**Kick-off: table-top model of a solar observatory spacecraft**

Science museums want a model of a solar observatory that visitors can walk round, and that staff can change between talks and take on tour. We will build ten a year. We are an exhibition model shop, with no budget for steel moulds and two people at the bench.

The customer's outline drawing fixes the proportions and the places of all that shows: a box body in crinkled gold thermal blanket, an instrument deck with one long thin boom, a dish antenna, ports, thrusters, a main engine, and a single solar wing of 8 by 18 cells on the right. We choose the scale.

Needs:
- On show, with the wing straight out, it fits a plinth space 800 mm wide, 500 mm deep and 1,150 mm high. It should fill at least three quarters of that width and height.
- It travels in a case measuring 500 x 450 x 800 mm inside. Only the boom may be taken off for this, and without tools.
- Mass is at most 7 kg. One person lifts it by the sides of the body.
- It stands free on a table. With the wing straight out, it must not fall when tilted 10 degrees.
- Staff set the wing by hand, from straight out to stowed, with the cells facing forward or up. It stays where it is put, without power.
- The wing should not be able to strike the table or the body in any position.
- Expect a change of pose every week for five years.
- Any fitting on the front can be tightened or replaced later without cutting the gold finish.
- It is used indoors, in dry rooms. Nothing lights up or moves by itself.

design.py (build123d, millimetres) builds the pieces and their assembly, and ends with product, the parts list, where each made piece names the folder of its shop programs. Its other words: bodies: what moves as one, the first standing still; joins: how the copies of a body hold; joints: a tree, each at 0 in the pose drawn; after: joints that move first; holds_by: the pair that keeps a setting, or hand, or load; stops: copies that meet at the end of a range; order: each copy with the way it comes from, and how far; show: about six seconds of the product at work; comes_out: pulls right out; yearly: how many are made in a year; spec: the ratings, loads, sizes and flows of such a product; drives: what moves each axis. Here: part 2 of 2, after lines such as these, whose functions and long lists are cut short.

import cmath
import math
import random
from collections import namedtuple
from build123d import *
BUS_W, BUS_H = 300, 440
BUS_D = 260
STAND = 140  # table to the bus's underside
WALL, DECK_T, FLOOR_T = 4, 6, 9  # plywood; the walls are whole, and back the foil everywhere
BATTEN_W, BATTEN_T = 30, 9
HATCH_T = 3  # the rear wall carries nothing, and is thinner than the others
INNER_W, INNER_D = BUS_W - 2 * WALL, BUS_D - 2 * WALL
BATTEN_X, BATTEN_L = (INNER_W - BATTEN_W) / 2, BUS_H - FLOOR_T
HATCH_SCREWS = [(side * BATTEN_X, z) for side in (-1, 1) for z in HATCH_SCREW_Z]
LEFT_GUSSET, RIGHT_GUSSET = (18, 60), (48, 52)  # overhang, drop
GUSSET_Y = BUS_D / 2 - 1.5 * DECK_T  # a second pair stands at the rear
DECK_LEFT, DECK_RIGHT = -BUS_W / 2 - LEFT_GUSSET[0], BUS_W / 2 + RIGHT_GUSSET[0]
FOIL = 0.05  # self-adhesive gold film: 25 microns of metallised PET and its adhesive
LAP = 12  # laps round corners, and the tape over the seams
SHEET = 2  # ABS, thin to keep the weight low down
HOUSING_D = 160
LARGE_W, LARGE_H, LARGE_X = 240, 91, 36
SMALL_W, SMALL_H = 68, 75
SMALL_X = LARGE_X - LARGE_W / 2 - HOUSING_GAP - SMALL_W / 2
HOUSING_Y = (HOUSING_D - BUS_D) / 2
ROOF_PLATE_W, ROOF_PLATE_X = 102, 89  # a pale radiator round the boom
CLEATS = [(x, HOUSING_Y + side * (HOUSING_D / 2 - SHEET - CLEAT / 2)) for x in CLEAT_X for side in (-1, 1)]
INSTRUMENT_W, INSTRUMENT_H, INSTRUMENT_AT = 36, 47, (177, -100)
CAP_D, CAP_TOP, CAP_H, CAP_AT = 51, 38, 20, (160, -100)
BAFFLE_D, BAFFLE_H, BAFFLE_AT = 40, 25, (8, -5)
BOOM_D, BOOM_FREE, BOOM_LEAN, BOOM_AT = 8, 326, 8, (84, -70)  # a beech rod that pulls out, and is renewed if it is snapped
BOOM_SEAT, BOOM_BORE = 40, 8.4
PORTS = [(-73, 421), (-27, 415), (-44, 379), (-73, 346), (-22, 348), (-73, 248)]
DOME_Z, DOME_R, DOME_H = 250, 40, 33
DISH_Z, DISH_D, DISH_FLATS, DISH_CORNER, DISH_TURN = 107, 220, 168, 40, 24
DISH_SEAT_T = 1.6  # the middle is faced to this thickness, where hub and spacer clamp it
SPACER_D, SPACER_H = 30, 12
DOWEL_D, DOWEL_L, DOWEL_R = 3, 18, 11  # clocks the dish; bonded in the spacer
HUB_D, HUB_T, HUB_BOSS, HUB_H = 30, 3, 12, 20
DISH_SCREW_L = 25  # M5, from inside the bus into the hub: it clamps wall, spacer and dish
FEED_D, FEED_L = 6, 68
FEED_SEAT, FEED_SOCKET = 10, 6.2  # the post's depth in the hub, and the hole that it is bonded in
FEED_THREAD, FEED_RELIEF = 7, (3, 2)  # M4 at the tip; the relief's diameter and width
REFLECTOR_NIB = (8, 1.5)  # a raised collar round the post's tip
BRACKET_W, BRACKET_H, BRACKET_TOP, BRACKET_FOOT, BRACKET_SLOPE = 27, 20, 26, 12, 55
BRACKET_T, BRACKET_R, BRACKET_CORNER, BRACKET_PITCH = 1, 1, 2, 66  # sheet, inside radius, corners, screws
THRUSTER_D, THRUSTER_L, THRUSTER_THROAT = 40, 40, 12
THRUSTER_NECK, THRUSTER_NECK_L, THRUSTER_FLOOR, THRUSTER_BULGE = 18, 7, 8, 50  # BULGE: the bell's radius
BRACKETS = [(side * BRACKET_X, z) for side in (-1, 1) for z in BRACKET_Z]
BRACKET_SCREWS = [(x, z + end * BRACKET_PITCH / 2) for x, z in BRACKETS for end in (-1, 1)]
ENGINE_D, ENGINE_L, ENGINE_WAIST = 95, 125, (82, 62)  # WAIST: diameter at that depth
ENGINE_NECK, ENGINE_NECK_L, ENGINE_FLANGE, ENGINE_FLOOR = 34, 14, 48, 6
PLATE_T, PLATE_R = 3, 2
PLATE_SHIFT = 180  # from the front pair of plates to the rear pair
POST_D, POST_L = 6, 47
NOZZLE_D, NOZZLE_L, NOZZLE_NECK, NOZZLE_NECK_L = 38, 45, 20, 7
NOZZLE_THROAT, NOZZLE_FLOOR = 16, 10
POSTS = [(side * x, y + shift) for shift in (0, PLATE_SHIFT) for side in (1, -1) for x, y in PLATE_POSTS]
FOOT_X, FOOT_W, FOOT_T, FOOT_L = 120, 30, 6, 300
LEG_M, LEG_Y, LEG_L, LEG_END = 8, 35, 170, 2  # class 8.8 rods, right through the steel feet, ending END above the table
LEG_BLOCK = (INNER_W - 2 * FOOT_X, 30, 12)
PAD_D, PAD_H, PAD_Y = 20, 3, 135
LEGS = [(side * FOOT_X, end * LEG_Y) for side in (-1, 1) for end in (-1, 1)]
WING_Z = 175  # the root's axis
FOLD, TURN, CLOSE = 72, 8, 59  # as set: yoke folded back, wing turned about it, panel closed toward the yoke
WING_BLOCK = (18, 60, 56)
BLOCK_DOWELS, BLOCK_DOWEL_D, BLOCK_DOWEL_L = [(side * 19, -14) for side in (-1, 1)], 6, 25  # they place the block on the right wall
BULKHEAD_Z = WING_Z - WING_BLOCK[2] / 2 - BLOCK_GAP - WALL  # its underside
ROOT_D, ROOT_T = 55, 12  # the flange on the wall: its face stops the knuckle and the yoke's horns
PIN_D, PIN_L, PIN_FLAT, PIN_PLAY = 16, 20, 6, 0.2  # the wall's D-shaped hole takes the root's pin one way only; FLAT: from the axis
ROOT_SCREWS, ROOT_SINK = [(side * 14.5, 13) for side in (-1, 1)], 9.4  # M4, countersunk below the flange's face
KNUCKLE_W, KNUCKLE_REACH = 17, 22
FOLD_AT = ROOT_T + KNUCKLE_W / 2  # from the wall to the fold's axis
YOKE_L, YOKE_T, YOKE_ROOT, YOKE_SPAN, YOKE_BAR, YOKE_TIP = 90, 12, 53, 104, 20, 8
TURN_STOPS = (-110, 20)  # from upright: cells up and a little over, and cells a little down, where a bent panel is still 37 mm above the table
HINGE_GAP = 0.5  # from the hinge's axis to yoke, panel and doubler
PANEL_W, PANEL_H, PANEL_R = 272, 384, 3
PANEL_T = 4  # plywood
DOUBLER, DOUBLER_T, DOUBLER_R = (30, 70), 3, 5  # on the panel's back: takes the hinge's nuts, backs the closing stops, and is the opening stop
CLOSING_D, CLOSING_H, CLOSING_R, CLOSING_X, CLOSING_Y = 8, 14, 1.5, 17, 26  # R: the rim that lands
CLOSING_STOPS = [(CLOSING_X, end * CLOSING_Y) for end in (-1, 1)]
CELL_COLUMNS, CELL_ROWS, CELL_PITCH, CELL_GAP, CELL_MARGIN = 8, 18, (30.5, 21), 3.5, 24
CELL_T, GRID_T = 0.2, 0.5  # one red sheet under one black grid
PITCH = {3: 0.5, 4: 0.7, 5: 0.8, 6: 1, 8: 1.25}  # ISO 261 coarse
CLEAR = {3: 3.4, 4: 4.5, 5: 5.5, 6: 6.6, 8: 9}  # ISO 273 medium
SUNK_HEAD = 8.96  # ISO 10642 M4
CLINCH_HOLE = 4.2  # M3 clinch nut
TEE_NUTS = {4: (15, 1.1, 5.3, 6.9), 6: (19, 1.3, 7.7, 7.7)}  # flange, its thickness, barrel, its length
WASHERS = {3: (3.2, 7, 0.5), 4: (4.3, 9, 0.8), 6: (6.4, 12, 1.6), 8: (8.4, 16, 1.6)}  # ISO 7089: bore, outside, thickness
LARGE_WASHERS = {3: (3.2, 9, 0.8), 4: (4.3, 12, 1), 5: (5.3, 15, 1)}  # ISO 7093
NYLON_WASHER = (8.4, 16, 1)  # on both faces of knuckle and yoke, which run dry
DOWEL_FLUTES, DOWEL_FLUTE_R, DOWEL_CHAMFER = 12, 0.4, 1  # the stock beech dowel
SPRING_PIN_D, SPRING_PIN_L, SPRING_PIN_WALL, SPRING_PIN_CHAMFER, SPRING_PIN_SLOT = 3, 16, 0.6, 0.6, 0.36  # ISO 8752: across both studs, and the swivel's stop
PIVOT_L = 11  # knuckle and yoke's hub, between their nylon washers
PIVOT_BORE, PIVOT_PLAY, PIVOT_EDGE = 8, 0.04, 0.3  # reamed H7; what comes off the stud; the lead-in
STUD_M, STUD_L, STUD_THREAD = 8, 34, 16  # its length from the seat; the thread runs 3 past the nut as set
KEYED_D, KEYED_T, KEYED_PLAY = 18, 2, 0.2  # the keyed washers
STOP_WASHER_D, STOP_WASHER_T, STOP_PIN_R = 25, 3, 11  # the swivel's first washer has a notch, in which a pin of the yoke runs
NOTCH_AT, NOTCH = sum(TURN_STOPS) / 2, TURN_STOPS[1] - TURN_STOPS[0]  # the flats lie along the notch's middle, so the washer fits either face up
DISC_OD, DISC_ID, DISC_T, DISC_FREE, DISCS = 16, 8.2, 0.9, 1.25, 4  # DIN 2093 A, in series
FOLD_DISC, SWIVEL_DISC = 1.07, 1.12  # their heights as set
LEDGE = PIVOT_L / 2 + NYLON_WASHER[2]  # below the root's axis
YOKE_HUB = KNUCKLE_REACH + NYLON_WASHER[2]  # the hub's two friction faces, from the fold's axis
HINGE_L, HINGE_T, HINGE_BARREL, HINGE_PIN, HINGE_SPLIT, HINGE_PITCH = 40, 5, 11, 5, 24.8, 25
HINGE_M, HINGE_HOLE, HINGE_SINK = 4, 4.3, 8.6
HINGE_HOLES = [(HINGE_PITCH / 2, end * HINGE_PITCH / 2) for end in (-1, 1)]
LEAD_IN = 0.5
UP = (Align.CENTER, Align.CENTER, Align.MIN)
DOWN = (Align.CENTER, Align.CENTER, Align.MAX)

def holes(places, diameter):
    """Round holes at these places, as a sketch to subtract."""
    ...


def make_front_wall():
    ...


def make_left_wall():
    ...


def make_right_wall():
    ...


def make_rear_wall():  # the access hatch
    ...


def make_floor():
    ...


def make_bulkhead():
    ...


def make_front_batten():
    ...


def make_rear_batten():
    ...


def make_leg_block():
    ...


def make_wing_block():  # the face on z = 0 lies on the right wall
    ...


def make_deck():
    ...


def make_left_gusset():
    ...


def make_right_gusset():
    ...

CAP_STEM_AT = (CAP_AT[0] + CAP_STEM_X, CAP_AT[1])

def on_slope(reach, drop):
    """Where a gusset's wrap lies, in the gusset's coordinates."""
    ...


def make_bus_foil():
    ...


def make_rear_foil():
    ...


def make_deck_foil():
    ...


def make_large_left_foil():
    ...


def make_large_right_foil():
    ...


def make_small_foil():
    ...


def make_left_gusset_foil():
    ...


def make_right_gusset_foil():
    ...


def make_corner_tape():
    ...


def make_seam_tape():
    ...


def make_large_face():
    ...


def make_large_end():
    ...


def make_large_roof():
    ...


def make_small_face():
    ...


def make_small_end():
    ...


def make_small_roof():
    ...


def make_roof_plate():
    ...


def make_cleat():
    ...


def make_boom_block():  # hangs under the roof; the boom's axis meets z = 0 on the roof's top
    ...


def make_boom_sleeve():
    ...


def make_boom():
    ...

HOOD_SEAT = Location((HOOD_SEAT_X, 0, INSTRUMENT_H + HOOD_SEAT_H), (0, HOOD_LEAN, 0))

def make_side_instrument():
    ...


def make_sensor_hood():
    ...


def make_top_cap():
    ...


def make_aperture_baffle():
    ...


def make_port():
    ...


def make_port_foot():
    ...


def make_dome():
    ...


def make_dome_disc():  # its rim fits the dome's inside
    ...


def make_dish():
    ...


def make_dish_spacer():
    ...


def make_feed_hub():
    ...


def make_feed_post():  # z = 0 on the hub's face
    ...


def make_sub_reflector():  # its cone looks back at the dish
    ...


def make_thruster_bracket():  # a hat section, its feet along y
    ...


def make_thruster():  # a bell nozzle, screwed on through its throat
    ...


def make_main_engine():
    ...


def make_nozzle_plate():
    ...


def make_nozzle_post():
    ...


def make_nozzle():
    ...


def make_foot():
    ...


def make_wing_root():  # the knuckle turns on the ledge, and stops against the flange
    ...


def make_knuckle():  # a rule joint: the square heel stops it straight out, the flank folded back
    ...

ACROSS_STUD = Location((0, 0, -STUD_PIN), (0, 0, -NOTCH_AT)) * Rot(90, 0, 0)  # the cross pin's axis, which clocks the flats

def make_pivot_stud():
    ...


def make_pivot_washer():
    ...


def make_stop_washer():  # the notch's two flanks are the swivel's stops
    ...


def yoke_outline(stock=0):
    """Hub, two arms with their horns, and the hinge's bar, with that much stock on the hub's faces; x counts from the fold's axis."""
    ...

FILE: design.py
def make_yoke():
    with BuildPart() as yoke:
        with BuildSketch():
            add(yoke_outline())
            add(holes([(YOKE_L - x, y) for x, y in HINGE_HOLES], HINGE_M), mode=Mode.SUBTRACT)
        extrude(amount=YOKE_T / 2, both=True)
        with Locations(Location((YOKE_HUB, 0, 0), (0, -90, 0))):
            Hole(PIVOT_BORE / 2, PIVOT_L)
            with Locations((0, STOP_PIN_R)):
                Hole(SPRING_PIN_D / 2, PIVOT_L)
    return yoke.part


def make_wing_panel():  # x counts from the hinge's axis, the cells' face lies on z = 0
    with BuildPart() as panel:
        with BuildSketch():
            with Locations((HINGE_GAP + PANEL_W / 2, 0)):
                RectangleRounded(PANEL_W, PANEL_H, PANEL_R)
            add(holes(HINGE_HOLES + CLOSING_STOPS, CLEAR[HINGE_M]), mode=Mode.SUBTRACT)
        extrude(amount=-PANEL_T)
    return panel.part


def make_panel_doubler():
    with BuildPart() as doubler:
        with BuildSketch():
            with Locations((HINGE_GAP + DOUBLER[0] / 2, 0)):
                RectangleRounded(*DOUBLER, DOUBLER_R)
            add(holes(HINGE_HOLES + CLOSING_STOPS, CLEAR[HINGE_M]), mode=Mode.SUBTRACT)
        extrude(amount=-DOUBLER_T)
    return doubler.part


def make_closing_stop():
    with BuildPart() as stop:
        Cylinder(CLOSING_D / 2, CLOSING_H, align=UP)
        fillet(stop.edges().group_by(Axis.Z)[-1], CLOSING_R)
        Hole(HINGE_M / 2)
    return stop.part


def cell_field():
    """The outline of the red sheet and its grid, which are laid flush with the panel's three free edges."""
    inner, outer = CELL_MARGIN - CELL_GAP / 2, HINGE_GAP + PANEL_W
    with BuildSketch(mode=Mode.PRIVATE) as field:
        with Locations(((inner + outer) / 2, 0)):
            Rectangle(outer - inner, PANEL_H)
        fillet(field.vertices().group_by(Axis.X)[-1], PANEL_R)
    return field.sketch


def make_cell_sheet():
    with BuildPart() as sheet:
        extrude(cell_field(), CELL_T)
    return sheet.part


def make_cell_grid():
    across, along = CELL_PITCH
    with BuildPart() as grid:
        with BuildSketch():
            add(cell_field())
            with Locations((CELL_MARGIN + CELL_COLUMNS * across / 2, 0)), GridLocations(across, along, CELL_COLUMNS, CELL_ROWS):
                Rectangle(across - CELL_GAP, along - CELL_GAP, mode=Mode.SUBTRACT)
        extrude(amount=GRID_T)
    return grid.part


# ================================================================ bought parts
def screw(d, length, head_d, head_h, crown, key=0):
    """A machine screw whose head bears on z = 0; crown rounds the head, key is its hexagon socket (else a cross recess)."""
    with BuildPart() as part:
        Cylinder(head_d / 2, head_h, align=UP)
        fillet(part.edges().group_by(Axis.Z)[-1], crown)
        Cylinder(d / 2, length, align=DOWN)
        chamfer(part.edges().group_by(Axis.Z)[0], d / 10)
        with BuildSketch(Plane.XY.offset(head_h)):
            if key:
                RegularPolygon(key / 2, 6, major_radius=False)
            else:
                Rectangle(0.9 * d, 0.2 * d)
                Rectangle(0.2 * d, 0.9 * d)
        extrude(amount=-0.55 * head_h, mode=Mode.SUBTRACT)
    return part.part


def make_pan_screw(length):  # ISO 7045 M3
    return screw(3, length, 5.6, 2.4, 1.3)


def make_button_screw():  # ISO 7380 M4 x 16
    return screw(4, 16, 7.6, 2.2, 1.8, key=2.5)


def make_dish_screw():  # ISO 7380 M5
    return screw(5, DISH_SCREW_L, 9.5, 2.75, 2.3, key=3)


def make_engine_screw():  # ISO 4762 M6 x 16
    return screw(6, 16, 10, 6, 0.5, key=5)


def make_tapping_screw(length):  # pan-head tapping screw 2.9
    with BuildPart() as part:
        add(screw(2.9, length - 2.3, 5.5, 2.4, 1.2))
        with Locations((0, 0, -length)):
            Cone(0.3, 1.45, 2.6, align=UP)
    return part.part


def make_countersunk_screw(length):  # ISO 10642 M4
    with BuildPart() as part:
        Cone(2, SUNK_HEAD / 2, SUNK_HEAD / 2 - 2, align=DOWN)
        Cylinder(2, length, align=DOWN)
        chamfer(part.edges().group_by(Axis.Z)[0], 0.4)
        with BuildSketch():
            RegularPolygon(1.25, 6, major_radius=False)
        extrude(amount=-1.76, mode=Mode.SUBTRACT)
    return part.part


def make_wood_screw():  # countersunk 3 x 20
    with BuildPart() as part:
        with BuildSketch(Plane.XZ):
            Polygon((0, 0), (0, -20), (0.1, -20), (1.5, -16.4), (1.5, -1.5), (3, 0), align=None)
        revolve(axis=Axis.Z)
        with BuildSketch():
            Rectangle(2.8, 0.6)
            Rectangle(0.6, 2.8)
        extrude(amount=-1.3, mode=Mode.SUBTRACT)
    return part.part


def make_rod(d, length):
    """Threaded rod, from z = 0 down."""
    with BuildPart() as rod:
        Cylinder(d / 2, length, align=DOWN)
        chamfer(rod.edges().group_by(Axis.Z)[0], d / 10)
    return rod.part


def make_dowel():  # ISO 2338
    with BuildPart() as dowel:
        Cylinder(DOWEL_D / 2, DOWEL_L, align=UP)
        chamfer(dowel.edges().filter_by(GeomType.CIRCLE), 0.3)
    return dowel.part


def make_nut(d, flats, height):  # ISO 4032
    with BuildPart() as nut:
        Cylinder(flats / math.sqrt(3), height, align=UP)
        chamfer(nut.edges().filter_by(GeomType.CIRCLE), flats / 14)
        with BuildSketch():
            RegularPolygon(flats / 2, 6, major_radius=False)
        extrude(amount=height, mode=Mode.INTERSECT)
        Hole(d / 2)
    return nut.part


def make_lock_nut():  # ISO 7040 M8, whose nylon ring grips the thread
    flats, body, ring_d, ring_h, grip = 13, 6.8, 12.2, 2.4, 0.1
    with BuildPart() as nut:
        with Locations((0, 0, body)):
            Cylinder(ring_d / 2, ring_h, align=UP)
        fillet(nut.edges().group_by(Axis.Z)[-1], 0.9)
        Hole((STUD_M - grip) / 2)
        add(make_nut(STUD_M, flats, body))
    return nut.part


def make_washer(bore, outside, thickness):
    with BuildPart() as washer:
        Cylinder(outside / 2, thickness, align=UP)
        Hole(bore / 2)
    return washer.part


def make_clinch_nut():  # M3
    with BuildPart() as nut:
        Cylinder(3.15, 1.5, align=UP)
        Cylinder(CLINCH_HOLE / 2, 0.9, align=DOWN)
        Hole(1.5)
    return nut.part


def make_tee_nut(d):
    flange, sheet, barrel, length = TEE_NUTS[d]
    with BuildPart() as nut:
        Cylinder(flange / 2, sheet, align=UP)
        Cylinder(barrel / 2, length, align=DOWN)
        Hole(d / 2)
    return nut.part


def make_foot_pad():
    with BuildPart() as pad:
        Cone(0.42 * PAD_D, PAD_D / 2, PAD_H, align=DOWN)
    return pad.part


def make_spring_pin():  # ISO 8752, as fitted: from z = 0 down, its slot toward -y
    with BuildPart() as pin:
        with Locations((0, 0, -SPRING_PIN_L / 2)):
            Cylinder(SPRING_PIN_D / 2, SPRING_PIN_L)
            chamfer(pin.edges().filter_by(GeomType.CIRCLE), SPRING_PIN_CHAMFER, 0.5 * SPRING_PIN_WALL)
            Cylinder(SPRING_PIN_D / 2 - SPRING_PIN_WALL, SPRING_PIN_L, mode=Mode.SUBTRACT)
        with Locations((0, -SPRING_PIN_D / 2, -SPRING_PIN_L / 2)):
            Box(SPRING_PIN_SLOT, SPRING_PIN_D, SPRING_PIN_L, mode=Mode.SUBTRACT)
    return pin.part


def make_wood_dowel():  # beech, fluted for the glue; z = 0 at its middle
    with BuildPart() as dowel:
        with BuildSketch():
            Circle(BLOCK_DOWEL_D / 2)
            with PolarLocations(BLOCK_DOWEL_D / 2, DOWEL_FLUTES, start_angle=180 / DOWEL_FLUTES):
                Circle(DOWEL_FLUTE_R, mode=Mode.SUBTRACT)
        extrude(amount=BLOCK_DOWEL_L / 2, both=True)
        with BuildPart(mode=Mode.INTERSECT):  # a wider rod whose chamfers trim the ends
            Cylinder(BLOCK_DOWEL_D / 2 + 1, BLOCK_DOWEL_L)
            chamfer(edges().filter_by(GeomType.CIRCLE), DOWEL_CHAMFER + 1)
    return dowel.part


def make_disc_spring():
    cone = DISC_FREE - DISC_T
    with BuildPart() as disc:
        with BuildSketch(Plane.XZ):
            Polygon((DISC_OD / 2, 0), (DISC_OD / 2, DISC_T), (DISC_ID / 2, DISC_FREE), (DISC_ID / 2, cone), align=None)
            fillet(vertices(), 0.12 * DISC_T)
        revolve(axis=Axis.Z)
    return disc.part


def hinge_leaf(side, low, high):
    """A leaf of the torque hinge, whose barrel reaches from low to high along the pin."""
    inner = HINGE_BARREL / 2 + 0.3
    with BuildPart() as leaf:
        with Locations((side * (HINGE_L / 2 + inner) / 2, 0)):
            Box(HINGE_L / 2 - inner, HINGE_L, HINGE_T, align=UP)
        fillet(leaf.edges().filter_by(Axis.Z).sort_by(lambda edge: side * edge.center().X)[-2:], 3)
        with Locations((side * (inner + 0.1) / 2, (low + high) / 2)):
            Box(inner + 0.1, high - low, HINGE_T, align=UP)
        with Locations(Location((0, (low + high) / 2, HINGE_BARREL / 2), (90, 0, 0))):
            Cylinder(HINGE_BARREL / 2, high - low)
            Cylinder(HINGE_PIN / 2 + 0.02, high - low, mode=Mode.SUBTRACT)
        with Locations(*[(side * x, y, HINGE_T) for x, y in HINGE_HOLES]):
            CounterSinkHole(HINGE_HOLE / 2, HINGE_SINK / 2, counter_sink_angle=90)
    return leaf.part


def make_hinge_fixed_leaf():
    return hinge_leaf(-1, -HINGE_L / 2, HINGE_SPLIT - HINGE_L / 2)


def make_hinge_moving_leaf():
    return hinge_leaf(1, HINGE_SPLIT - HINGE_L / 2 + 0.2, HINGE_L / 2)


def make_hinge_pin():
    with BuildPart() as pin:
        with Locations(Location((0, 0, HINGE_BARREL / 2), (90, 0, 0))):
            Cylinder(HINGE_PIN / 2, HINGE_L - 1)
    return pin.part


# ================================================================ places
FRONT, REAR, LEFT, RIGHT, ABOVE, BELOW = (0, -1, 0), (0, 1, 0), (-1, 0, 0), (1, 0, 0), (0, 0, 1), (0, 0, -1)
FLIP = Rot(0, 180, 0)


def facing(way, x, y, z):
    """Stands a piece at that place, with its z toward a side of the model and its y up."""
    return Plane((x, y, z), x_dir=Vector(ABOVE).cross(Vector(way)), z_dir=way).location


def on_front(x, z, out=0):
    """On the front foil, or that far out from it."""
    return facing(FRONT, x, -BUS_D / 2 - FOIL - out, STAND + z)


def on_rear(x, z, out=0):
    return facing(REAR, x, BUS_D / 2 + FOIL + out, STAND + z)


def on_right(y, z, out=0):
    return facing(RIGHT, BUS_W / 2 + FOIL + out, y, STAND + z)


def lift(distance):
    return Pos(0, 0, distance)


Pack = namedtuple("Pack", "nylons first discs second nut")


def friction_pack(stud, first_t, fitted):
    """Places of what sits on a pivot's stud: two nylon washers, a keyed washer that thick, the disc springs as set, a second keyed washer and the nut."""
    nylon = NYLON_WASHER[2]
    first = stud * lift(2 * nylon + PIVOT_L)
    rims = [first * lift(first_t + k * fitted) for k in range(0, DISCS + 1, 2)]
    discs = [place for low, high in zip(rims, rims[1:]) for place in (low, high * FLIP)]
    return Pack([stud, stud * lift(nylon + PIVOT_L)], first, discs, rims[-1], rims[-1] * lift(KEYED_T))


FLOOR_TOP, DECK_Z = STAND + FLOOR_T, STAND + BUS_H + DECK_T
HOUSING_Z = DECK_Z + 2 * FOIL  # on the deck's foil and their own
LARGE_TOP, SMALL_TOP = HOUSING_Z + LARGE_H, HOUSING_Z + SMALL_H
HOUSING_SIDES = [(FRONT, -BUS_D / 2), (REAR, HOUSING_D - BUS_D / 2)]
INSIDE = -FOIL - WALL  # from a foil's face to the inside of its wall
TAPED_X, TAPED_Y = BUS_W / 2 + FOIL, BUS_D / 2 + FOIL  # the foiled corner, on which the tape lies
LEFT_GUSSETS = [facing(REAR, -TAPED_X - FOIL, end * GUSSET_Y, STAND + BUS_H) for end in (-1, 1)]
RIGHT_GUSSETS = [facing(FRONT, TAPED_X + FOIL, end * GUSSET_Y, STAND + BUS_H) for end in (-1, 1)]
CORNERS = [facing(LEFT, -TAPED_X, LAP / 2 - TAPED_Y, STAND), facing(FRONT, TAPED_X - LAP / 2, -TAPED_Y, STAND)]
BRACKET_SEATS = [on_front(x, z, FOIL) for x, z in BRACKETS]  # on the tape
HATCH = on_rear(0, 0, -WALL)  # on its foil's laps
BOOM = Pos(*BOOM_AT, LARGE_TOP) * Rot(0, BOOM_LEAN, 0) * lift(SHEET)
DISH = on_front(0, DISH_Z) * Rot(0, 0, -DISH_TURN)
HUB = DISH * lift(SPACER_H + DISH_SEAT_T)
CAP_SCREW = Pos(*CAP_STEM_AT, LARGE_TOP - SHEET) * FLIP
NOZZLE_Z = STAND - POST_L - PLATE_T
ROOT = Pos(BUS_W / 2 + FOIL, 0, STAND + WING_Z)
FOLD_PIVOT = ROOT * Pos(FOLD_AT, 0, -LEDGE)
KNUCKLE = FOLD_PIVOT * lift(NYLON_WASHER[2]) * Rot(0, 0, FOLD)
SWIVEL = KNUCKLE * Pos(KNUCKLE_REACH, 0, PIVOT_L / 2) * Rot(0, 90, 0)
FOLD_STUD, SWIVEL_STUD = FOLD_PIVOT * Rot(0, 0, 90 + NOTCH_AT), SWIVEL * Rot(0, 0, 180 + NOTCH_AT)
FOLD_PACK, SWIVEL_PACK = friction_pack(FOLD_STUD, KEYED_T, FOLD_DISC), friction_pack(SWIVEL_STUD, STOP_WASHER_T, SWIVEL_DISC)
YOKE = KNUCKLE * lift(PIVOT_L / 2) * Rot(90 + TURN, 0, 0)
CROSS_PINS = [stud * ACROSS_STUD * lift(SPRING_PIN_L / 2) for stud in (FOLD_STUD, SWIVEL_STUD)]
STOP_PIN = YOKE * Location((YOKE_HUB + LEAD_IN, STOP_PIN_R, 0), (0, -90, 0))
HINGE = YOKE * Pos(YOKE_L, 0, YOKE_T / 2)
HINGE_AXIS = HINGE * lift(HINGE_BARREL / 2)
PANEL = HINGE_AXIS * Rot(0, -CLOSE, 0) * lift(-HINGE_BARREL / 2)

if __name__ == "__main__":
    front_batten, rear_batten, leg_block, cleat = make_front_batten(), make_rear_batten(), make_leg_block(), make_cleat()
    left_gusset, right_gusset, foot, pad = make_left_gusset(), make_right_gusset(), make_foot(), make_foot_pad()
    large_face, large_end, small_face, small_end = make_large_face(), make_large_end(), make_small_face(), make_small_end()
    left_gusset_foil, right_gusset_foil, corner_tape = make_left_gusset_foil(), make_right_gusset_foil(), make_corner_tape()
    port, port_foot, bracket, thruster = make_port(), make_port_foot(), make_thruster_bracket(), make_thruster()
    plate, post, nozzle, leg = make_nozzle_plate(), make_nozzle_post(), make_nozzle(), make_rod(LEG_M, LEG_L)
    washer_3, washer_4, washer_6, washer_8 = (make_washer(*WASHERS[d]) for d in (3, 4, 6, 8))
    large_washer_3, large_washer_4, nylon_washer = make_washer(*LARGE_WASHERS[3]), make_washer(*LARGE_WASHERS[4]), make_washer(*NYLON_WASHER)
    nut_4, nut_8, clinch_nut, tee_nut_4 = make_nut(4, 7, 3.2), make_nut(8, 13, 6.8), make_clinch_nut(), make_tee_nut(4)
    thruster_screw, post_screw, nozzle_screw = make_pan_screw(12), make_pan_screw(16), make_pan_screw(20)
    button_screw, bracket_screw, wood_screw = make_button_screw(), make_tapping_screw(13), make_wood_screw()
    hinge_screw, root_screw, wood_dowel, closing_stop = make_countersunk_screw(16), make_countersunk_screw(35), make_wood_dowel(), make_closing_stop()
    stud, pivot_washer, disc, lock_nut, spring_pin = make_pivot_stud(), make_pivot_washer(), make_disc_spring(), make_lock_nut(), make_spring_pin()
    w3, w4, w6, w8 = (WASHERS[d][2] for d in (3, 4, 6, 8))
    large_w3, large_w4, large_w5 = (LARGE_WASHERS[d][2] for d in (3, 4, 5))
    leg_top = FLOOR_TOP + LEG_BLOCK[2]
    hinge_head, root_head = HINGE_T + (SUNK_HEAD - HINGE_SINK) / 2, ROOT_T + (SUNK_HEAD - ROOT_SINK) / 2

    assembly = Compound(children=[
        lift(STAND) * make_floor(),  # Floor-1
        on_front(0, 0, INSIDE) * make_front_wall(),  # Front wall-1
        facing(RIGHT, -BUS_W / 2, 0, STAND) * make_left_wall(),  # Left wall-1
        on_right(0, 0, INSIDE) * make_right_wall(),  # Right wall-1
        HATCH * make_rear_wall(),  # Rear wall-1
        lift(STAND + BULKHEAD_Z) * make_bulkhead(),  # Bulkhead-1
        lift(STAND + BUS_H) * make_deck(),  # Deck-1
        *[facing(way, side * BATTEN_X, (BATTEN_T - INNER_D) / 2, STAND) * front_batten for way, side in ((REAR, -1), (FRONT, 1))],  # Front batten
        *[facing(REAR, side * BATTEN_X, (INNER_D - BATTEN_T) / 2, STAND) * rear_batten for side in (-1, 1)],  # Rear batten
        *[place * left_gusset for place in LEFT_GUSSETS],  # Left gusset
        *[place * right_gusset for place in RIGHT_GUSSETS],  # Right gusset
        *[on_rear(x, z, INSIDE - BATTEN_T) * FLIP * tee_nut_4 for x, z in HATCH_SCREWS],  # Hatch tee nut
        *[HATCH * Pos(x, z, HATCH_T + FOIL) * washer_4 for x, z in HATCH_SCREWS],  # Hatch washer
        *[HATCH * Pos(x, z, HATCH_T + FOIL + w4) * button_screw for x, z in HATCH_SCREWS],  # Hatch screw
        on_front(0, 0, -FOIL) * make_bus_foil(),  # Bus foil-1
        HATCH * lift(HATCH_T) * make_rear_foil(),  # Rear foil-1
        Pos((DECK_LEFT + DECK_RIGHT) / 2, -BUS_D / 2, DECK_Z) * make_deck_foil(),  # Deck foil-1
        *[place * on_slope(*LEFT_GUSSET) * left_gusset_foil for place in LEFT_GUSSETS],  # Left gusset foil
        *[place * on_slope(*RIGHT_GUSSET) * right_gusset_foil for place in RIGHT_GUSSETS],  # Right gusset foil
        *[place * corner_tape for place in CORNERS],  # Corner tape
        on_front(0, BUS_H + DECK_T - LAP) * make_seam_tape(),  # Seam tape-1

        *[facing(way, LARGE_X, y, HOUSING_Z) * large_face for way, y in HOUSING_SIDES],  # Large face
        *[facing(way, LARGE_X + way[0] * LARGE_W / 2, HOUSING_Y, HOUSING_Z) * large_end for way in (LEFT, RIGHT)],  # Large end
        Pos(LARGE_X, -BUS_D / 2, LARGE_TOP) * make_large_roof(),  # Large roof-1
        *[facing(way, SMALL_X, y, HOUSING_Z) * small_face for way, y in HOUSING_SIDES],  # Small face
        *[facing(way, SMALL_X + way[0] * SMALL_W / 2, HOUSING_Y, HOUSING_Z) * small_end for way in (LEFT, RIGHT)],  # Small end
        Pos(SMALL_X, -BUS_D / 2, SMALL_TOP) * make_small_roof(),  # Small roof-1
        *[Pos(x, y, DECK_Z + FOIL) * cleat for x, y in CLEATS],  # Cleat
        *[Pos(x, y, DECK_Z - DECK_T) * FLIP * wood_screw for x, y in CLEATS],  # Housing screw
        Pos(LARGE_X - LARGE_W / 4, -BUS_D / 2, LARGE_TOP) * make_large_left_foil(),  # Large left foil-1
        Pos(LARGE_X + LARGE_W / 4, -BUS_D / 2, LARGE_TOP) * make_large_right_foil(),  # Large right foil-1
        Pos(SMALL_X, -BUS_D / 2, SMALL_TOP) * make_small_foil(),  # Small foil-1
        Pos(ROOF_PLATE_X, -BUS_D / 2, LARGE_TOP + FOIL + SHEET) * make_roof_plate(),  # Roof plate-1
        Pos(*INSTRUMENT_AT, DECK_Z) * make_side_instrument(),  # Side instrument-1
        Pos(*INSTRUMENT_AT, DECK_Z) * HOOD_SEAT * make_sensor_hood(),  # Sensor hood-1
        Pos(*CAP_AT, LARGE_TOP + FOIL) * make_top_cap(),  # Top cap-1
        CAP_SCREW * large_washer_3,  # Cap washer-1
        CAP_SCREW * lift(large_w3) * make_tapping_screw(16),  # Cap screw-1
        Pos(*BAFFLE_AT, LARGE_TOP + FOIL) * make_aperture_baffle(),  # Aperture baffle-1
        Pos(*BOOM_AT, LARGE_TOP) * make_boom_block(),  # Boom block-1
        BOOM * make_boom_sleeve(),  # Boom sleeve-1
        BOOM * make_boom(),  # Boom-1

        *[on_front(x, z) * port_foot for x, z in PORTS],  # Port foot
        *[on_front(x, z, SHEET) * port for x, z in PORTS],  # Port
        *[on_front(x, z, INSIDE) * FLIP * large_washer_4 for x, z in PORTS],  # Port washer
        *[on_front(x, z, INSIDE - large_w4) * FLIP * button_screw for x, z in PORTS],  # Port screw
        on_front(0, DOME_Z) * make_dome(),  # Dome-1
        on_front(0, DOME_Z) * make_dome_disc(),  # Dome disc-1
        on_front(0, DOME_Z, INSIDE) * FLIP * large_washer_4,  # Dome washer-1
        on_front(0, DOME_Z, INSIDE - large_w4) * FLIP * button_screw,  # Dome screw-1
        on_front(0, DISH_Z, INSIDE) * FLIP * make_washer(*LARGE_WASHERS[5]),  # Dish washer-1
        DISH * make_dish_spacer(),  # Dish spacer-1
        HUB * Pos(0, DOWEL_R, -DOWEL_L - LEAD_IN) * make_dowel(),  # Dish dowel-1
        HUB * FLIP * make_dish(),  # Dish-1
        on_front(0, DISH_Z, INSIDE - large_w5) * FLIP * make_dish_screw(),  # Dish screw-1
        HUB * make_feed_hub(),  # Feed hub-1
        HUB * lift(HUB_H) * make_feed_post(),  # Feed post-1
        HUB * lift(HUB_H + FEED_L) * make_sub_reflector(),  # Sub-reflector-1
        *[seat * bracket for seat in BRACKET_SEATS],  # Thruster bracket
        *[seat * lift(BRACKET_H - BRACKET_T) * FLIP * clinch_nut for seat in BRACKET_SEATS],  # Clinch nut
        *[on_front(x, z, FOIL + BRACKET_T) * bracket_screw for x, z in BRACKET_SCREWS],  # Bracket screw
        *[seat * lift(BRACKET_H) * thruster for seat in BRACKET_SEATS],  # Thruster
        *[seat * lift(BRACKET_H + THRUSTER_FLOOR) * washer_3 for seat in BRACKET_SEATS],  # Thruster washer
        *[seat * lift(BRACKET_H + THRUSTER_FLOOR + w3) * thruster_screw for seat in BRACKET_SEATS],  # Thruster screw

        lift(STAND) * FLIP * make_main_engine(),  # Main engine-1
        lift(FLOOR_TOP) * make_tee_nut(6),  # Engine tee nut-1
        lift(STAND - ENGINE_FLOOR) * FLIP * washer_6,  # Engine washer-1
        lift(STAND - ENGINE_FLOOR - w6) * FLIP * make_engine_screw(),  # Engine screw-1
        *[Pos(x, y, STAND - POST_L / 2) * post for x, y in POSTS],  # Nozzle post
        *[Pos(x, y, FLOOR_TOP) * large_washer_3 for x, y in POSTS],  # Post washer
        *[Pos(x, y, FLOOR_TOP + large_w3) * post_screw for x, y in POSTS],  # Post screw
        *[Pos(0, shift, NOZZLE_Z + PLATE_T / 2) * turn * plate for shift in (0, PLATE_SHIFT) for turn in (Location(), FLIP)],  # Nozzle plate
        *[Pos(x, y, NOZZLE_Z) * FLIP * nozzle for x, y in POSTS],  # Nozzle
        *[Pos(x, y, NOZZLE_Z - NOZZLE_FLOOR) * FLIP * washer_3 for x, y in POSTS],  # Nozzle washer
        *[Pos(x, y, NOZZLE_Z - NOZZLE_FLOOR - w3) * FLIP * nozzle_screw for x, y in POSTS],  # Nozzle screw
        *[Pos(side * FOOT_X, 0, PAD_H) * foot for side in (-1, 1)],  # Foot
        *[Pos(side * FOOT_X, end * PAD_Y, PAD_H) * pad for side in (-1, 1) for end in (-1, 1)],  # Foot pad
        *[Pos(x, y, LEG_END + LEG_L) * leg for x, y in LEGS],  # Leg
        *[Pos(x, y, FLOOR_TOP) * leg_block for x, y in LEGS],  # Leg block
        *[Pos(x, y, PAD_H + FOOT_T) * nut_8 for x, y in LEGS],  # Foot nut
        *[Pos(x, y, STAND - w8) * FLIP * nut_8 for x, y in LEGS],  # Levelling nut
        *[Pos(x, y, leg_top + w8) * nut_8 for x, y in LEGS],  # Leg nut
        *[Pos(x, y, z) * washer_8 for z in (STAND - w8, leg_top) for x, y in LEGS],  # Leg washer

        on_right(0, WING_Z, INSIDE) * make_wing_block(),  # Wing block-1
        *[on_right(y, WING_Z + z, -FOIL - BLOCK_DOWEL_L / 2) * wood_dowel for y, z in BLOCK_DOWELS],  # Block dowel
        *[on_right(y, WING_Z + z, INSIDE - WING_BLOCK[0]) * FLIP * tee_nut_4 for y, z in ROOT_SCREWS],  # Root tee nut
        *[on_right(y, WING_Z + z, root_head) * root_screw for y, z in ROOT_SCREWS],  # Root screw
        ROOT * make_wing_root(),  # Wing root-1
        KNUCKLE * make_knuckle(),  # Knuckle-1
        *[place * stud for place in (FOLD_STUD, SWIVEL_STUD)],  # Pivot stud
        *[place * spring_pin for place in (*CROSS_PINS, STOP_PIN)],  # Spring pin
        *[place * nylon_washer for place in FOLD_PACK.nylons + SWIVEL_PACK.nylons],  # Friction washer
        *[place * pivot_washer for place in (FOLD_PACK.first, FOLD_PACK.second, SWIVEL_PACK.second)],  # Pivot washer
        SWIVEL_PACK.first * make_stop_washer(),  # Stop washer-1
        *[place * disc for place in FOLD_PACK.discs + SWIVEL_PACK.discs],  # Disc spring
        *[place * lock_nut for place in (FOLD_PACK.nut, SWIVEL_PACK.nut)],  # Pivot nut
        YOKE * make_yoke(),  # Yoke-1
        HINGE * make_hinge_fixed_leaf(),  # Hinge fixed leaf-1
        HINGE * make_hinge_pin(),  # Hinge pin-1
        PANEL * make_hinge_moving_leaf(),  # Hinge moving leaf-1
        *[HINGE * Pos(-x, y, hinge_head) * hinge_screw for x, y in HINGE_HOLES],  # Yoke screw
        *[PANEL * Pos(x, y, hinge_head) * hinge_screw for x, y in HINGE_HOLES],  # Panel screw
        *[PANEL * Pos(x, y, -PANEL_T - DOUBLER_T) * FLIP * nut_4 for x, y in HINGE_HOLES],  # Panel nut
        PANEL * make_wing_panel(),  # Wing panel-1

        PANEL * lift(-PANEL_T) * make_panel_doubler(),  # Panel doubler-1
        *[PANEL * Pos(x, y) * closing_stop for x, y in CLOSING_STOPS],  # Closing stop
        *[PANEL * Pos(x, y, -PANEL_T - DOUBLER_T) * FLIP * button_screw for x, y in CLOSING_STOPS],  # Stop screw
        PANEL * make_cell_sheet(),  # Cell sheet-1
        PANEL * lift(CELL_T) * make_cell_grid(),  # Cell grid-1
    ])


# ================================================================ product
def copies(name, last, first=1):
    return [f"{name}-{number}" for number in range(first, last + 1)]


def made(material, finish, *names, **more):
    return {name: {"folder": name.lower().replace(" ", "_").replace("-", "_"), "material": material, "finish": finish, **more} for name in names}


def bought(what, *names, **more):
    return {name: {"bought": what, **more} for name in names}


def thread(male, d, start, end):
    """A coarse metric thread on the piece's z axis."""
    return {"male": male, "d": d, "pitch": PITCH[d], "from": [0, 0, start], "to": [0, 0, end]}


def tee_nut(d, name, grams):
    _, sheet, _, length = TEE_NUTS[d]
    what = f"pronged steel tee nut, M{d}, {sheet + length:g} high"
    return bought(what, name, material="mild steel", finish="zinc steel", grams=grams, threads=[thread(False, d, -length, sheet)])


def glued(base, *others):
    return [[other, base, "glue"] for other in others]


def put(what, way, travel):
    return {"put": [what] if isinstance(what, str) else what, "from": list(way), "travel": travel}


def group(name, first, *steps):
    return {"group": name, "steps": [{"put": [first] if isinstance(first, str) else first}, *steps]}


def axis_of(place, way=ABOVE):
    """The direction in the model of one of a place's own axes."""
    return list((place * Pos(*way)).position - place.position)


def through_window(copy, place):
    """Comes in through the yoke's window, and on over the tip of the swivel's stud."""
    way = STUD_L + 2 - (place.position - SWIVEL.position).length
    return {"put": [copy], "path": [[way * v for v in ALONG_YOKE], [25 * v for v in OFF_YOKE]]}


GOLD_PAINT, SATIN_GOLD, BRONZE_PAINT = "#c8921e paint", "#b39a68 paint", "#5e4430 paint"
HINGE_NAME, HINGE_FINISH = "torque hinge 40 x 40, left, 0.8 N m, for M4", "#d8c8a8 paint"  # sold black, painted to match
ALONG_BOOM, ALONG_YOKE, OFF_YOKE, OFF_PANEL = axis_of(BOOM), axis_of(SWIVEL), axis_of(HINGE), axis_of(PANEL)
BEHIND_PANEL = axis_of(PANEL, BELOW)
SWIVEL_COPIES = ["Friction washer-4", "Stop washer-1", *copies("Disc spring", 2 * DISCS, DISCS + 1), "Pivot washer-3", "Pivot nut-2"]
DEPLOYED = {"yoke fold": -FOLD, "wing turn": -TURN, "panel fold": -CLOSE}
RIM = Vector(CLOSING_X - CLOSING_D / 2 + CLOSING_R, CLOSING_H - CLOSING_R - HINGE_BARREL / 2)  # the centre of a closing stop's rim, from the hinge's axis
SHUT = 180 + math.degrees(math.asin((HINGE_BARREL / 2 - CLOSING_R) / RIM.length) - math.atan2(RIM.Y, RIM.X))  # until that rim lands on the yoke's bar
STOWED = {"yoke fold": 90 - FOLD, "wing turn": -TURN, "panel fold": SHUT - CLOSE}
PAST_FLAT = math.degrees(2 * HINGE_GAP / (HINGE_BARREL / 2 + PANEL_T + DOUBLER_T))  # until the doubler's edge butts on the yoke's

product = {
    "name": "Solar observatory, exhibition model",
    "yearly": 10,
    "pieces": {
        **made("plywood", GOLD_PAINT, "Floor", "Front wall", "Left wall", "Right wall", "Rear wall", "Deck", "Left gusset", "Right gusset"),
        **made("plywood", "plywood", "Bulkhead"),
        **made("pine", "pine", "Front batten", "Rear batten", "Cleat"),
        **made("beech", "beech", "Leg block", "Wing block", "Boom block"),
        **made("PET", "gold", "Bus foil", "Rear foil", "Deck foil", "Large left foil", "Large right foil", "Small foil", set=True),  # creased and tucked in once they are on
        **made("PET", "gold", "Left gusset foil", "Right gusset foil", "Corner tape", "Seam tape"),
        **made("ABS", GOLD_PAINT, "Large face", "Large end", "Large roof", "Small face", "Small end", "Small roof"),
        **made("ABS", "#d8c8a8 paint", "Roof plate"),
        **made("PA12", GOLD_PAINT, "Side instrument"),
        **made("PA12", "#96702c paint", "Top cap"),
        **made("aluminium 6061-T6", "aluminium", "Sensor hood"),
        **made("ABS", "#48241a paint", "Aperture baffle"),
        **made("beech", SATIN_GOLD, "Boom"),
        **made("brass C360", "brass", "Boom sleeve", "Knuckle"),
        **made("brass C360", "brass", "Feed hub", threads=[thread(False, 5, 0, HUB_H - FEED_SEAT)]),
        **made("phosphor bronze", "bronze", "Feed post", threads=[thread(True, 4, FEED_L + FEED_RELIEF[1], FEED_L + FEED_THREAD)]),
        **made("brass C360", "brass", "Sub-reflector", threads=[thread(False, 4, 0, FEED_THREAD + REFLECTOR_NIB[1])]),
        **made("ABS", "#cfae6a paint", "Port", inside="black plastic"),
        **made("ABS", "#a07c48 paint", "Port foot"),
        **made("ABS", BRONZE_PAINT, "Dome"),
        **made("ABS", SATIN_GOLD, "Dish", "Dish spacer"),
        **made("ABS", "black plastic", "Dome disc", "Thruster", "Nozzle"),
        **made("brass C260", "brass", "Thruster bracket"),
        **made("PA12", "black paint", "Main engine"),
        **made("aluminium 5052-H32", "#5c4c3a paint", "Nozzle plate"),
        **made("aluminium 6061-T6", "aluminium", "Nozzle post"),
        **made("mild steel S235", "#d6d6d2 paint", "Foot"),
        **made("aluminium 6061-T6", "#9a7650 paint", "Wing root", "Yoke"),
        **made("stainless steel 303", "stainless steel", "Pivot stud", threads=[thread(True, STUD_M, STUD_L - STUD_THREAD, STUD_L)]),
        **made("stainless steel 304", "stainless steel", "Pivot washer", "Stop washer"),
        **made("acetal (POM)", "black plastic", "Closing stop"),
        **made("plywood", "black paint", "Wing panel"),
        **made("aluminium 5052-H32", "black paint", "Panel doubler"),
        **made("PET", "#a84a4c plastic", "Cell sheet"),
        **made("PET", "black plastic", "Cell grid"),
        **bought("ISO7045 M3x12", "Thruster screw"),
        **bought("ISO7045 M3x16", "Post screw"),
        **bought("ISO7045 M3x20", "Nozzle screw"),
        **bought("ISO7380 M4x16", "Dome screw", "Port screw", "Hatch screw", "Stop screw"),
        **bought("ISO10642 M4x16", "Yoke screw", "Panel screw", finish="zinc steel"),
        **bought("ISO10642 M4x35", "Root screw", finish="zinc steel"),
        **bought("ISO4762 M6x16", "Engine screw"),
        **bought("TAPPING 2.9x13", "Bracket screw", finish="brass"),
        **bought("TAPPING 2.9x16", "Cap screw"),
        **bought("WOOD 3x20", "Housing screw"),
        **bought(f"ROD M{LEG_M}x{LEG_L}", "Leg", material="steel 8.8"),  # DIN 976, class 8.8
        **bought(f"ISO7380 M5x{DISH_SCREW_L}", "Dish screw"),
        **bought(f"ISO2338 {DOWEL_D}x{DOWEL_L}", "Dish dowel"),
        **bought("ISO4032 M8", "Foot nut", "Levelling nut", "Leg nut"),
        **bought("ISO4032 M4", "Panel nut"),
        **bought(f"ISO7040 M{STUD_M}", "Pivot nut"),
        **bought("ISO7089 M3", "Thruster washer", "Nozzle washer"),
        **bought("ISO7089 M4", "Hatch washer"),
        **bought("ISO7089 M6", "Engine washer"),
        **bought("ISO7089 M8", "Leg washer"),
        **bought("large or penny washer ISO7093 M3, 9 x 0.8, zinc steel", "Post washer", "Cap washer", material="mild steel", finish="zinc steel", grams=0.35),
        **bought("large or penny washer ISO7093 M4, 12 x 1, zinc steel", "Port washer", "Dome washer", material="mild steel", finish="zinc steel", grams=0.77),
        **bought("large or penny washer ISO7093 M5, 15 x 1, zinc steel", "Dish washer", material="mild steel", finish="zinc steel", grams=1.21),
        **bought("plastic washer M8, 8.4 x 16 x 1, thin, nylon", "Friction washer", material="pa66", finish="white nylon", grams=0.166),
        **bought("CLINCH M3", "Clinch nut"),
        **bought(f"FOOT {PAD_D}x{PAD_H}", "Foot pad", finish="light grey rubber"),
        **tee_nut(4, "Hatch tee nut", grams=1.9),
        **tee_nut(4, "Root tee nut", grams=1.9),
        **tee_nut(6, "Engine tee nut", grams=3.8),
        **bought("wood dowel 6 x 25, beech, fluted", "Block dowel", material="beech", finish="beech", grams=0.47),
        **bought("slotted spring pin ISO 8752 3 x 16, heavy duty, 6.32 kN", "Spring pin", material="spring steel", finish="oiled spring steel", grams=0.528, flexible=True),
        **bought("disc spring DIN 2093 A, 16 x 8.2 x 0.9, 1010 N", "Disc spring", material="spring steel 51CrV4", finish="phosphated, dark grey", grams=1.05, flexible=True),
        **bought(HINGE_NAME, "Hinge fixed leaf", material="zinc die-cast", finish=HINGE_FINISH, grams=32.5),
        **bought(HINGE_NAME, "Hinge moving leaf", material="zinc die-cast", finish=HINGE_FINISH, grams=26.6),
        **bought(HINGE_NAME, "Hinge pin", material="stainless steel 303", finish="stainless steel", grams=6.0),
    },
    "bodies": {
        "bus": ["Floor-1"],
        "knuckle": ["Knuckle-1", "Pivot stud-2", "Spring pin-2", "Friction washer-3", *SWIVEL_COPIES],
        "yoke": ["Yoke-1", "Spring pin-3", "Hinge fixed leaf-1", "Hinge pin-1", *copies("Yoke screw", 2)],
        "panel": [
            "Wing panel-1", "Panel doubler-1", "Hinge moving leaf-1", *copies("Panel screw", 2), *copies("Panel nut", 2), *copies("Closing stop", 2),
            *copies("Stop screw", 2), "Cell sheet-1", "Cell grid-1",
        ],
        "boom": ["Boom-1"],
    },
    "joins": [
        *glued("Floor-1", "Front wall-1", "Left wall-1", "Right wall-1", *copies("Leg block", 4)),
        *glued("Bulkhead-1", "Front wall-1", "Left wall-1", "Right wall-1", "Wing block-1"),
        *glued("Front wall-1", "Left wall-1", "Right wall-1", *copies("Front batten", 2)),
        *glued("Left wall-1", "Front batten-1", "Rear batten-1"),
        *glued("Right wall-1", "Front batten-2", "Rear batten-2", "Wing block-1", *copies("Block dowel", 2)),
        *glued("Wing block-1", *copies("Block dowel", 2)),
        *glued("Bus foil-1", "Front wall-1", "Left wall-1", "Right wall-1", "Seam tape-1", *copies("Corner tape", 2)),
        *glued("Rear wall-1", "Rear foil-1"),
        *[[f"{side} gusset foil-{n}", f"{side} gusset-{n}", "glue"] for side in ("Left", "Right") for n in (1, 2)],
        *glued("Deck-1", "Front wall-1", "Left wall-1", "Right wall-1", "Deck foil-1", "Side instrument-1", *copies("Left gusset", 2), *copies("Right gusset", 2)),
        *[join for size in ("Large", "Small") for face in copies(f"{size} face", 2) for join in glued(face, f"{size} roof-1", *copies(f"{size} end", 2))],
        *[join for size in ("Large", "Small") for join in glued(f"{size} roof-1", *copies(f"{size} end", 2))],
        *glued("Large face-1", "Cleat-1", "Cleat-3", "Large left foil-1", "Large right foil-1"),
        *glued("Large face-2", "Cleat-2", "Cleat-4"),
        *glued("Large roof-1", "Boom block-1", "Aperture baffle-1", "Roof plate-1"),
        *glued("Small face-1", "Cleat-5", "Small foil-1"),
        *glued("Small face-2", "Cleat-6"),
        *glued("Boom block-1", "Boom sleeve-1"),
        *glued("Side instrument-1", "Sensor hood-1"),
        *glued("Dome disc-1", "Dome-1"),
        *glued("Foot-1", *copies("Foot pad", 2)),
        *glued("Foot-2", *copies("Foot pad", 4, 3)),
        *glued("Cell sheet-1", "Wing panel-1", "Cell grid-1"),
        *glued("Dish spacer-1", "Dish dowel-1", "Dish-1"),
        *glued("Feed hub-1", "Feed post-1"),
        *glued("Wing root-1", "Pivot stud-1"),
        *glued("Knuckle-1", "Pivot stud-2"),
        *glued("Feed post-1", "Sub-reflector-1"),
        *[[nut, bracket, "press"] for nut, bracket in zip(copies("Clinch nut", 4), copies("Thruster bracket", 4))],
        ["Spring pin-1", "Wing root-1", "press"],
        ["Spring pin-2", "Knuckle-1", "press"],
        ["Spring pin-3", "Yoke-1", "press"],
    ],
    "joints": [
        {"name": "yoke fold", "type": "hinge", "on": "bus", "moves": "knuckle", "at": list(FOLD_PIVOT.position), "axis": list(ABOVE),
         "range": [DEPLOYED["yoke fold"], STOWED["yoke fold"]], "after": {"wing turn": -TURN}, "holds_by": ["Knuckle-1", "Friction washer-1"]},
        {"name": "wing turn", "type": "hinge", "on": "knuckle", "moves": "yoke", "at": list(SWIVEL.position), "axis": ALONG_YOKE,
         "range": [stop - TURN for stop in TURN_STOPS], "after": {"yoke fold": -FOLD}, "holds_by": ["Yoke-1", "Friction washer-3"]},
        {"name": "panel fold", "type": "hinge", "on": "yoke", "moves": "panel", "at": list(HINGE_AXIS.position), "axis": axis_of(HINGE, FRONT),
         "range": [DEPLOYED["panel fold"] - PAST_FLAT, STOWED["panel fold"]], "holds_by": ["Hinge moving leaf-1", "Hinge fixed leaf-1"]},
        {"name": "boom plug", "type": "slide", "on": "bus", "moves": "boom", "at": list(BOOM.position), "axis": ALONG_BOOM,
         "range": [0, BOOM_SEAT], "comes_out": True},
    ],
    "drives": [],  # the wing is set by hand and stays by friction; the boom stands in its socket by its weight
    "stops": [
        {"joint": "yoke fold", "at": DEPLOYED["yoke fold"], "between": ["Knuckle-1", "Wing root-1"]},
        {"joint": "yoke fold", "at": STOWED["yoke fold"], "between": ["Knuckle-1", "Wing root-1"]},
        {"joint": "panel fold", "at": DEPLOYED["panel fold"] - PAST_FLAT, "between": ["Panel doubler-1", "Yoke-1"]},
        {"joint": "panel fold", "at": STOWED["panel fold"], "between": ["Closing stop-1", "Yoke-1"]},
        *[{"joint": "wing turn", "at": stop - TURN, "between": ["Spring pin-3", "Stop washer-1"]} for stop in TURN_STOPS],
        {"joint": "boom plug", "at": 0, "between": ["Boom-1", "Boom sleeve-1"]},
    ],
    "order": [
        {"put": copies("Foot", 2)},
        put(copies("Foot pad", 4), BELOW, 10),
        put(copies("Leg", 4), ABOVE, 20),
        put(copies("Foot nut", 4), ABOVE, LEG_L),
        put(copies("Levelling nut", 4), ABOVE, 60),
        put(copies("Leg washer", 4), ABOVE, 60),
        group(
            "floor", "Floor-1",
            put(["Engine tee nut-1", *copies("Leg block", 4), *copies("Post washer", 8)], ABOVE, 20),
            put(copies("Nozzle post", 8), BELOW, 20),
            put(copies("Post screw", 8), ABOVE, 30),
            put(["Main engine-1", *copies("Nozzle plate", 4)], BELOW, 60),
            put(["Engine washer-1", *copies("Nozzle", 8)], BELOW, ENGINE_L),
            put(copies("Nozzle washer", 8), BELOW, NOZZLE_L),
            put(["Engine screw-1", *copies("Nozzle screw", 8)], BELOW, ENGINE_L + 10),
        ),
        put("@floor", ABOVE, 200),
        put(copies("Leg washer", 8, 5), ABOVE, 20),
        put(copies("Leg nut", 4), ABOVE, 20),
        put("Left wall-1", LEFT, 30),
        put("Bulkhead-1", RIGHT, 30),
        group("right wall", "Wing block-1", put(copies("Root tee nut", 2), LEFT, 20), put(copies("Block dowel", 2), RIGHT, 30), put("Right wall-1", RIGHT, 20)),
        put("@right wall", RIGHT, 30),
        put(copies("Front batten", 2), FRONT, 30),
        group("left batten", "Rear batten-1", put(copies("Hatch tee nut", 3), FRONT, 20)),
        group("right batten", "Rear batten-2", put(copies("Hatch tee nut", 6, 4), FRONT, 20)),
        put("@left batten", REAR, 30),
        put("@right batten", REAR, 30),
        put("Front wall-1", FRONT, 30),
        put("Bus foil-1", FRONT, BUS_D + 20),
        put(copies("Corner tape", 2), FRONT, 20),
        group(
            "large housing", "Large roof-1",
            put("Boom block-1", BELOW, 20),
            put(copies("Large end", 2), BELOW, 20),
            put(copies("Large face", 2), BELOW, 20),
            put(copies("Cleat", 4), BELOW, 30),
            put("Large left foil-1", ABOVE, LARGE_H + 10),
            put("Large right foil-1", ABOVE, LARGE_H + 10),
            put("Roof plate-1", ABOVE, 20),
            put("Boom sleeve-1", ALONG_BOOM, 60),
            put(["Top cap-1", "Aperture baffle-1"], ABOVE, 20),
            put("Cap washer-1", BELOW, LARGE_H),
            put("Cap screw-1", BELOW, LARGE_H + 20),
        ),
        group(
            "small housing", "Small roof-1",
            put(copies("Small end", 2), BELOW, 20),
            put(copies("Small face", 2), BELOW, 20),
            put(copies("Cleat", 6, 5), BELOW, 30),
            put("Small foil-1", ABOVE, SMALL_H + 10),
        ),
        group(
            "deck", "Deck-1",
            put("Deck foil-1", ABOVE, 20),
            put("Side instrument-1", ABOVE, 20),
            put("Sensor hood-1", axis_of(HOOD_SEAT), 30),
            put("@large housing", ABOVE, 100),
            put("@small housing", ABOVE, 100),
            put(copies("Housing screw", 6), BELOW, 30),
        ),
        put("@deck", ABOVE, 30),
        put("Seam tape-1", FRONT, 20),
        *[group(f"{side} gusset {n}", f"{side} gusset-{n}", put(f"{side} gusset foil-{n}", way, 60)) for side, way in (("Left", LEFT), ("Right", RIGHT)) for n in (1, 2)],
        *[put(f"@{side} gusset {n}", BELOW, 20) for side in ("Left", "Right") for n in (1, 2)],
        put(copies("Port foot", len(PORTS)), FRONT, 20),
        put(copies("Port", len(PORTS)), FRONT, 20),
        group("dome", "Dome disc-1", put("Dome-1", FRONT, 40)),
        put("@dome", FRONT, 20),
        put(["Dome washer-1", "Dish washer-1", *copies("Port washer", len(PORTS))], REAR, BUS_D),
        put(["Dome screw-1", "Dish screw-1", *copies("Port screw", len(PORTS))], REAR, BUS_D + 20),
        *[group(f"bracket {n}", f"Thruster bracket-{n}", put(f"Clinch nut-{n}", REAR, 25)) for n in range(1, 5)],
        *[put(f"@bracket {n}", FRONT, 20) for n in range(1, 5)],
        put(copies("Bracket screw", 8), FRONT, 40),
        put(copies("Thruster", 4), FRONT, 20),
        put(copies("Thruster washer", 4), FRONT, THRUSTER_L),
        put(copies("Thruster screw", 4), FRONT, THRUSTER_L + 10),
        group("dish", "Dish spacer-1", put("Dish dowel-1", FRONT, 20), put("Dish-1", FRONT, 40)),
        put("@dish", FRONT, 30),
        put("Feed hub-1", FRONT, 30),
        put("Feed post-1", FRONT, 20),
        put("Sub-reflector-1", FRONT, 20),
        group("panel", "Wing panel-1", put("Cell sheet-1", OFF_PANEL, 10), put("Cell grid-1", OFF_PANEL, 10)),
        group("knuckle", "Knuckle-1", put("Pivot stud-2", ALONG_YOKE, 20), put("Spring pin-2", axis_of(KNUCKLE, FRONT), 20)),
        group("yoke", "Yoke-1", put("Spring pin-3", [-v for v in ALONG_YOKE], 30)),
        group(
            "wing", "Wing root-1",
            put("Pivot stud-1", ABOVE, 50),
            put("Spring pin-1", RIGHT, 20),
            *[put(copy, ABOVE, 40) for copy in ("Friction washer-1", "@knuckle", "Friction washer-2", "Pivot washer-1", *copies("Disc spring", DISCS), "Pivot washer-2", "Pivot nut-1")],
            put("Friction washer-3", ALONG_YOKE, 40),
            put("@yoke", ALONG_YOKE, 50),
            *[through_window(copy, place) for copy, place in zip(SWIVEL_COPIES, (SWIVEL_PACK.nylons[1], SWIVEL_PACK.first, *SWIVEL_PACK.discs, SWIVEL_PACK.second, SWIVEL_PACK.nut))],
            put(["Hinge fixed leaf-1", "Hinge moving leaf-1", "Hinge pin-1"], OFF_YOKE, 20),
            put(copies("Yoke screw", 2), OFF_YOKE, 20),
            put("@panel", axis_of(PANEL, RIGHT), 30),
            put(copies("Panel screw", 2), OFF_PANEL, 25),
            put("Panel doubler-1", BEHIND_PANEL, 15),
            put(copies("Panel nut", 2), BEHIND_PANEL, 15),
            put(copies("Closing stop", 2), OFF_PANEL, 10),
            put(copies("Stop screw", 2), BEHIND_PANEL, 20),
        ),
        put("@wing", RIGHT, PIN_L + 10),
        put(copies("Root screw", 2), RIGHT, 60),
        group("hatch", "Rear wall-1", put("Rear foil-1", REAR, 20)),
        put("@hatch", REAR, 20),
        put(copies("Hatch washer", 6), REAR, 10),
        put(copies("Hatch screw", 6), REAR, 25),
        put("Boom-1", ALONG_BOOM, BOOM_SEAT + 10),
    ],
    "show": [
        {"move": DEPLOYED, "seconds": 1.1},
        {"move": {"wing turn": -TURN - 90}, "seconds": 0.9},
        {"move": {"wing turn": -TURN}, "seconds": 0.8},
        {"move": {"yoke fold": STOWED["yoke fold"]}, "seconds": 0.9},
        {"move": {**STOWED, "boom plug": BOOM_SEAT - 10}, "seconds": 1.3},
        {"move": {"yoke fold": 0, "wing turn": 0, "panel fold": 0, "boom plug": 0}, "seconds": 1.2},
    ],
    "spec": {"grams": 5000},
}
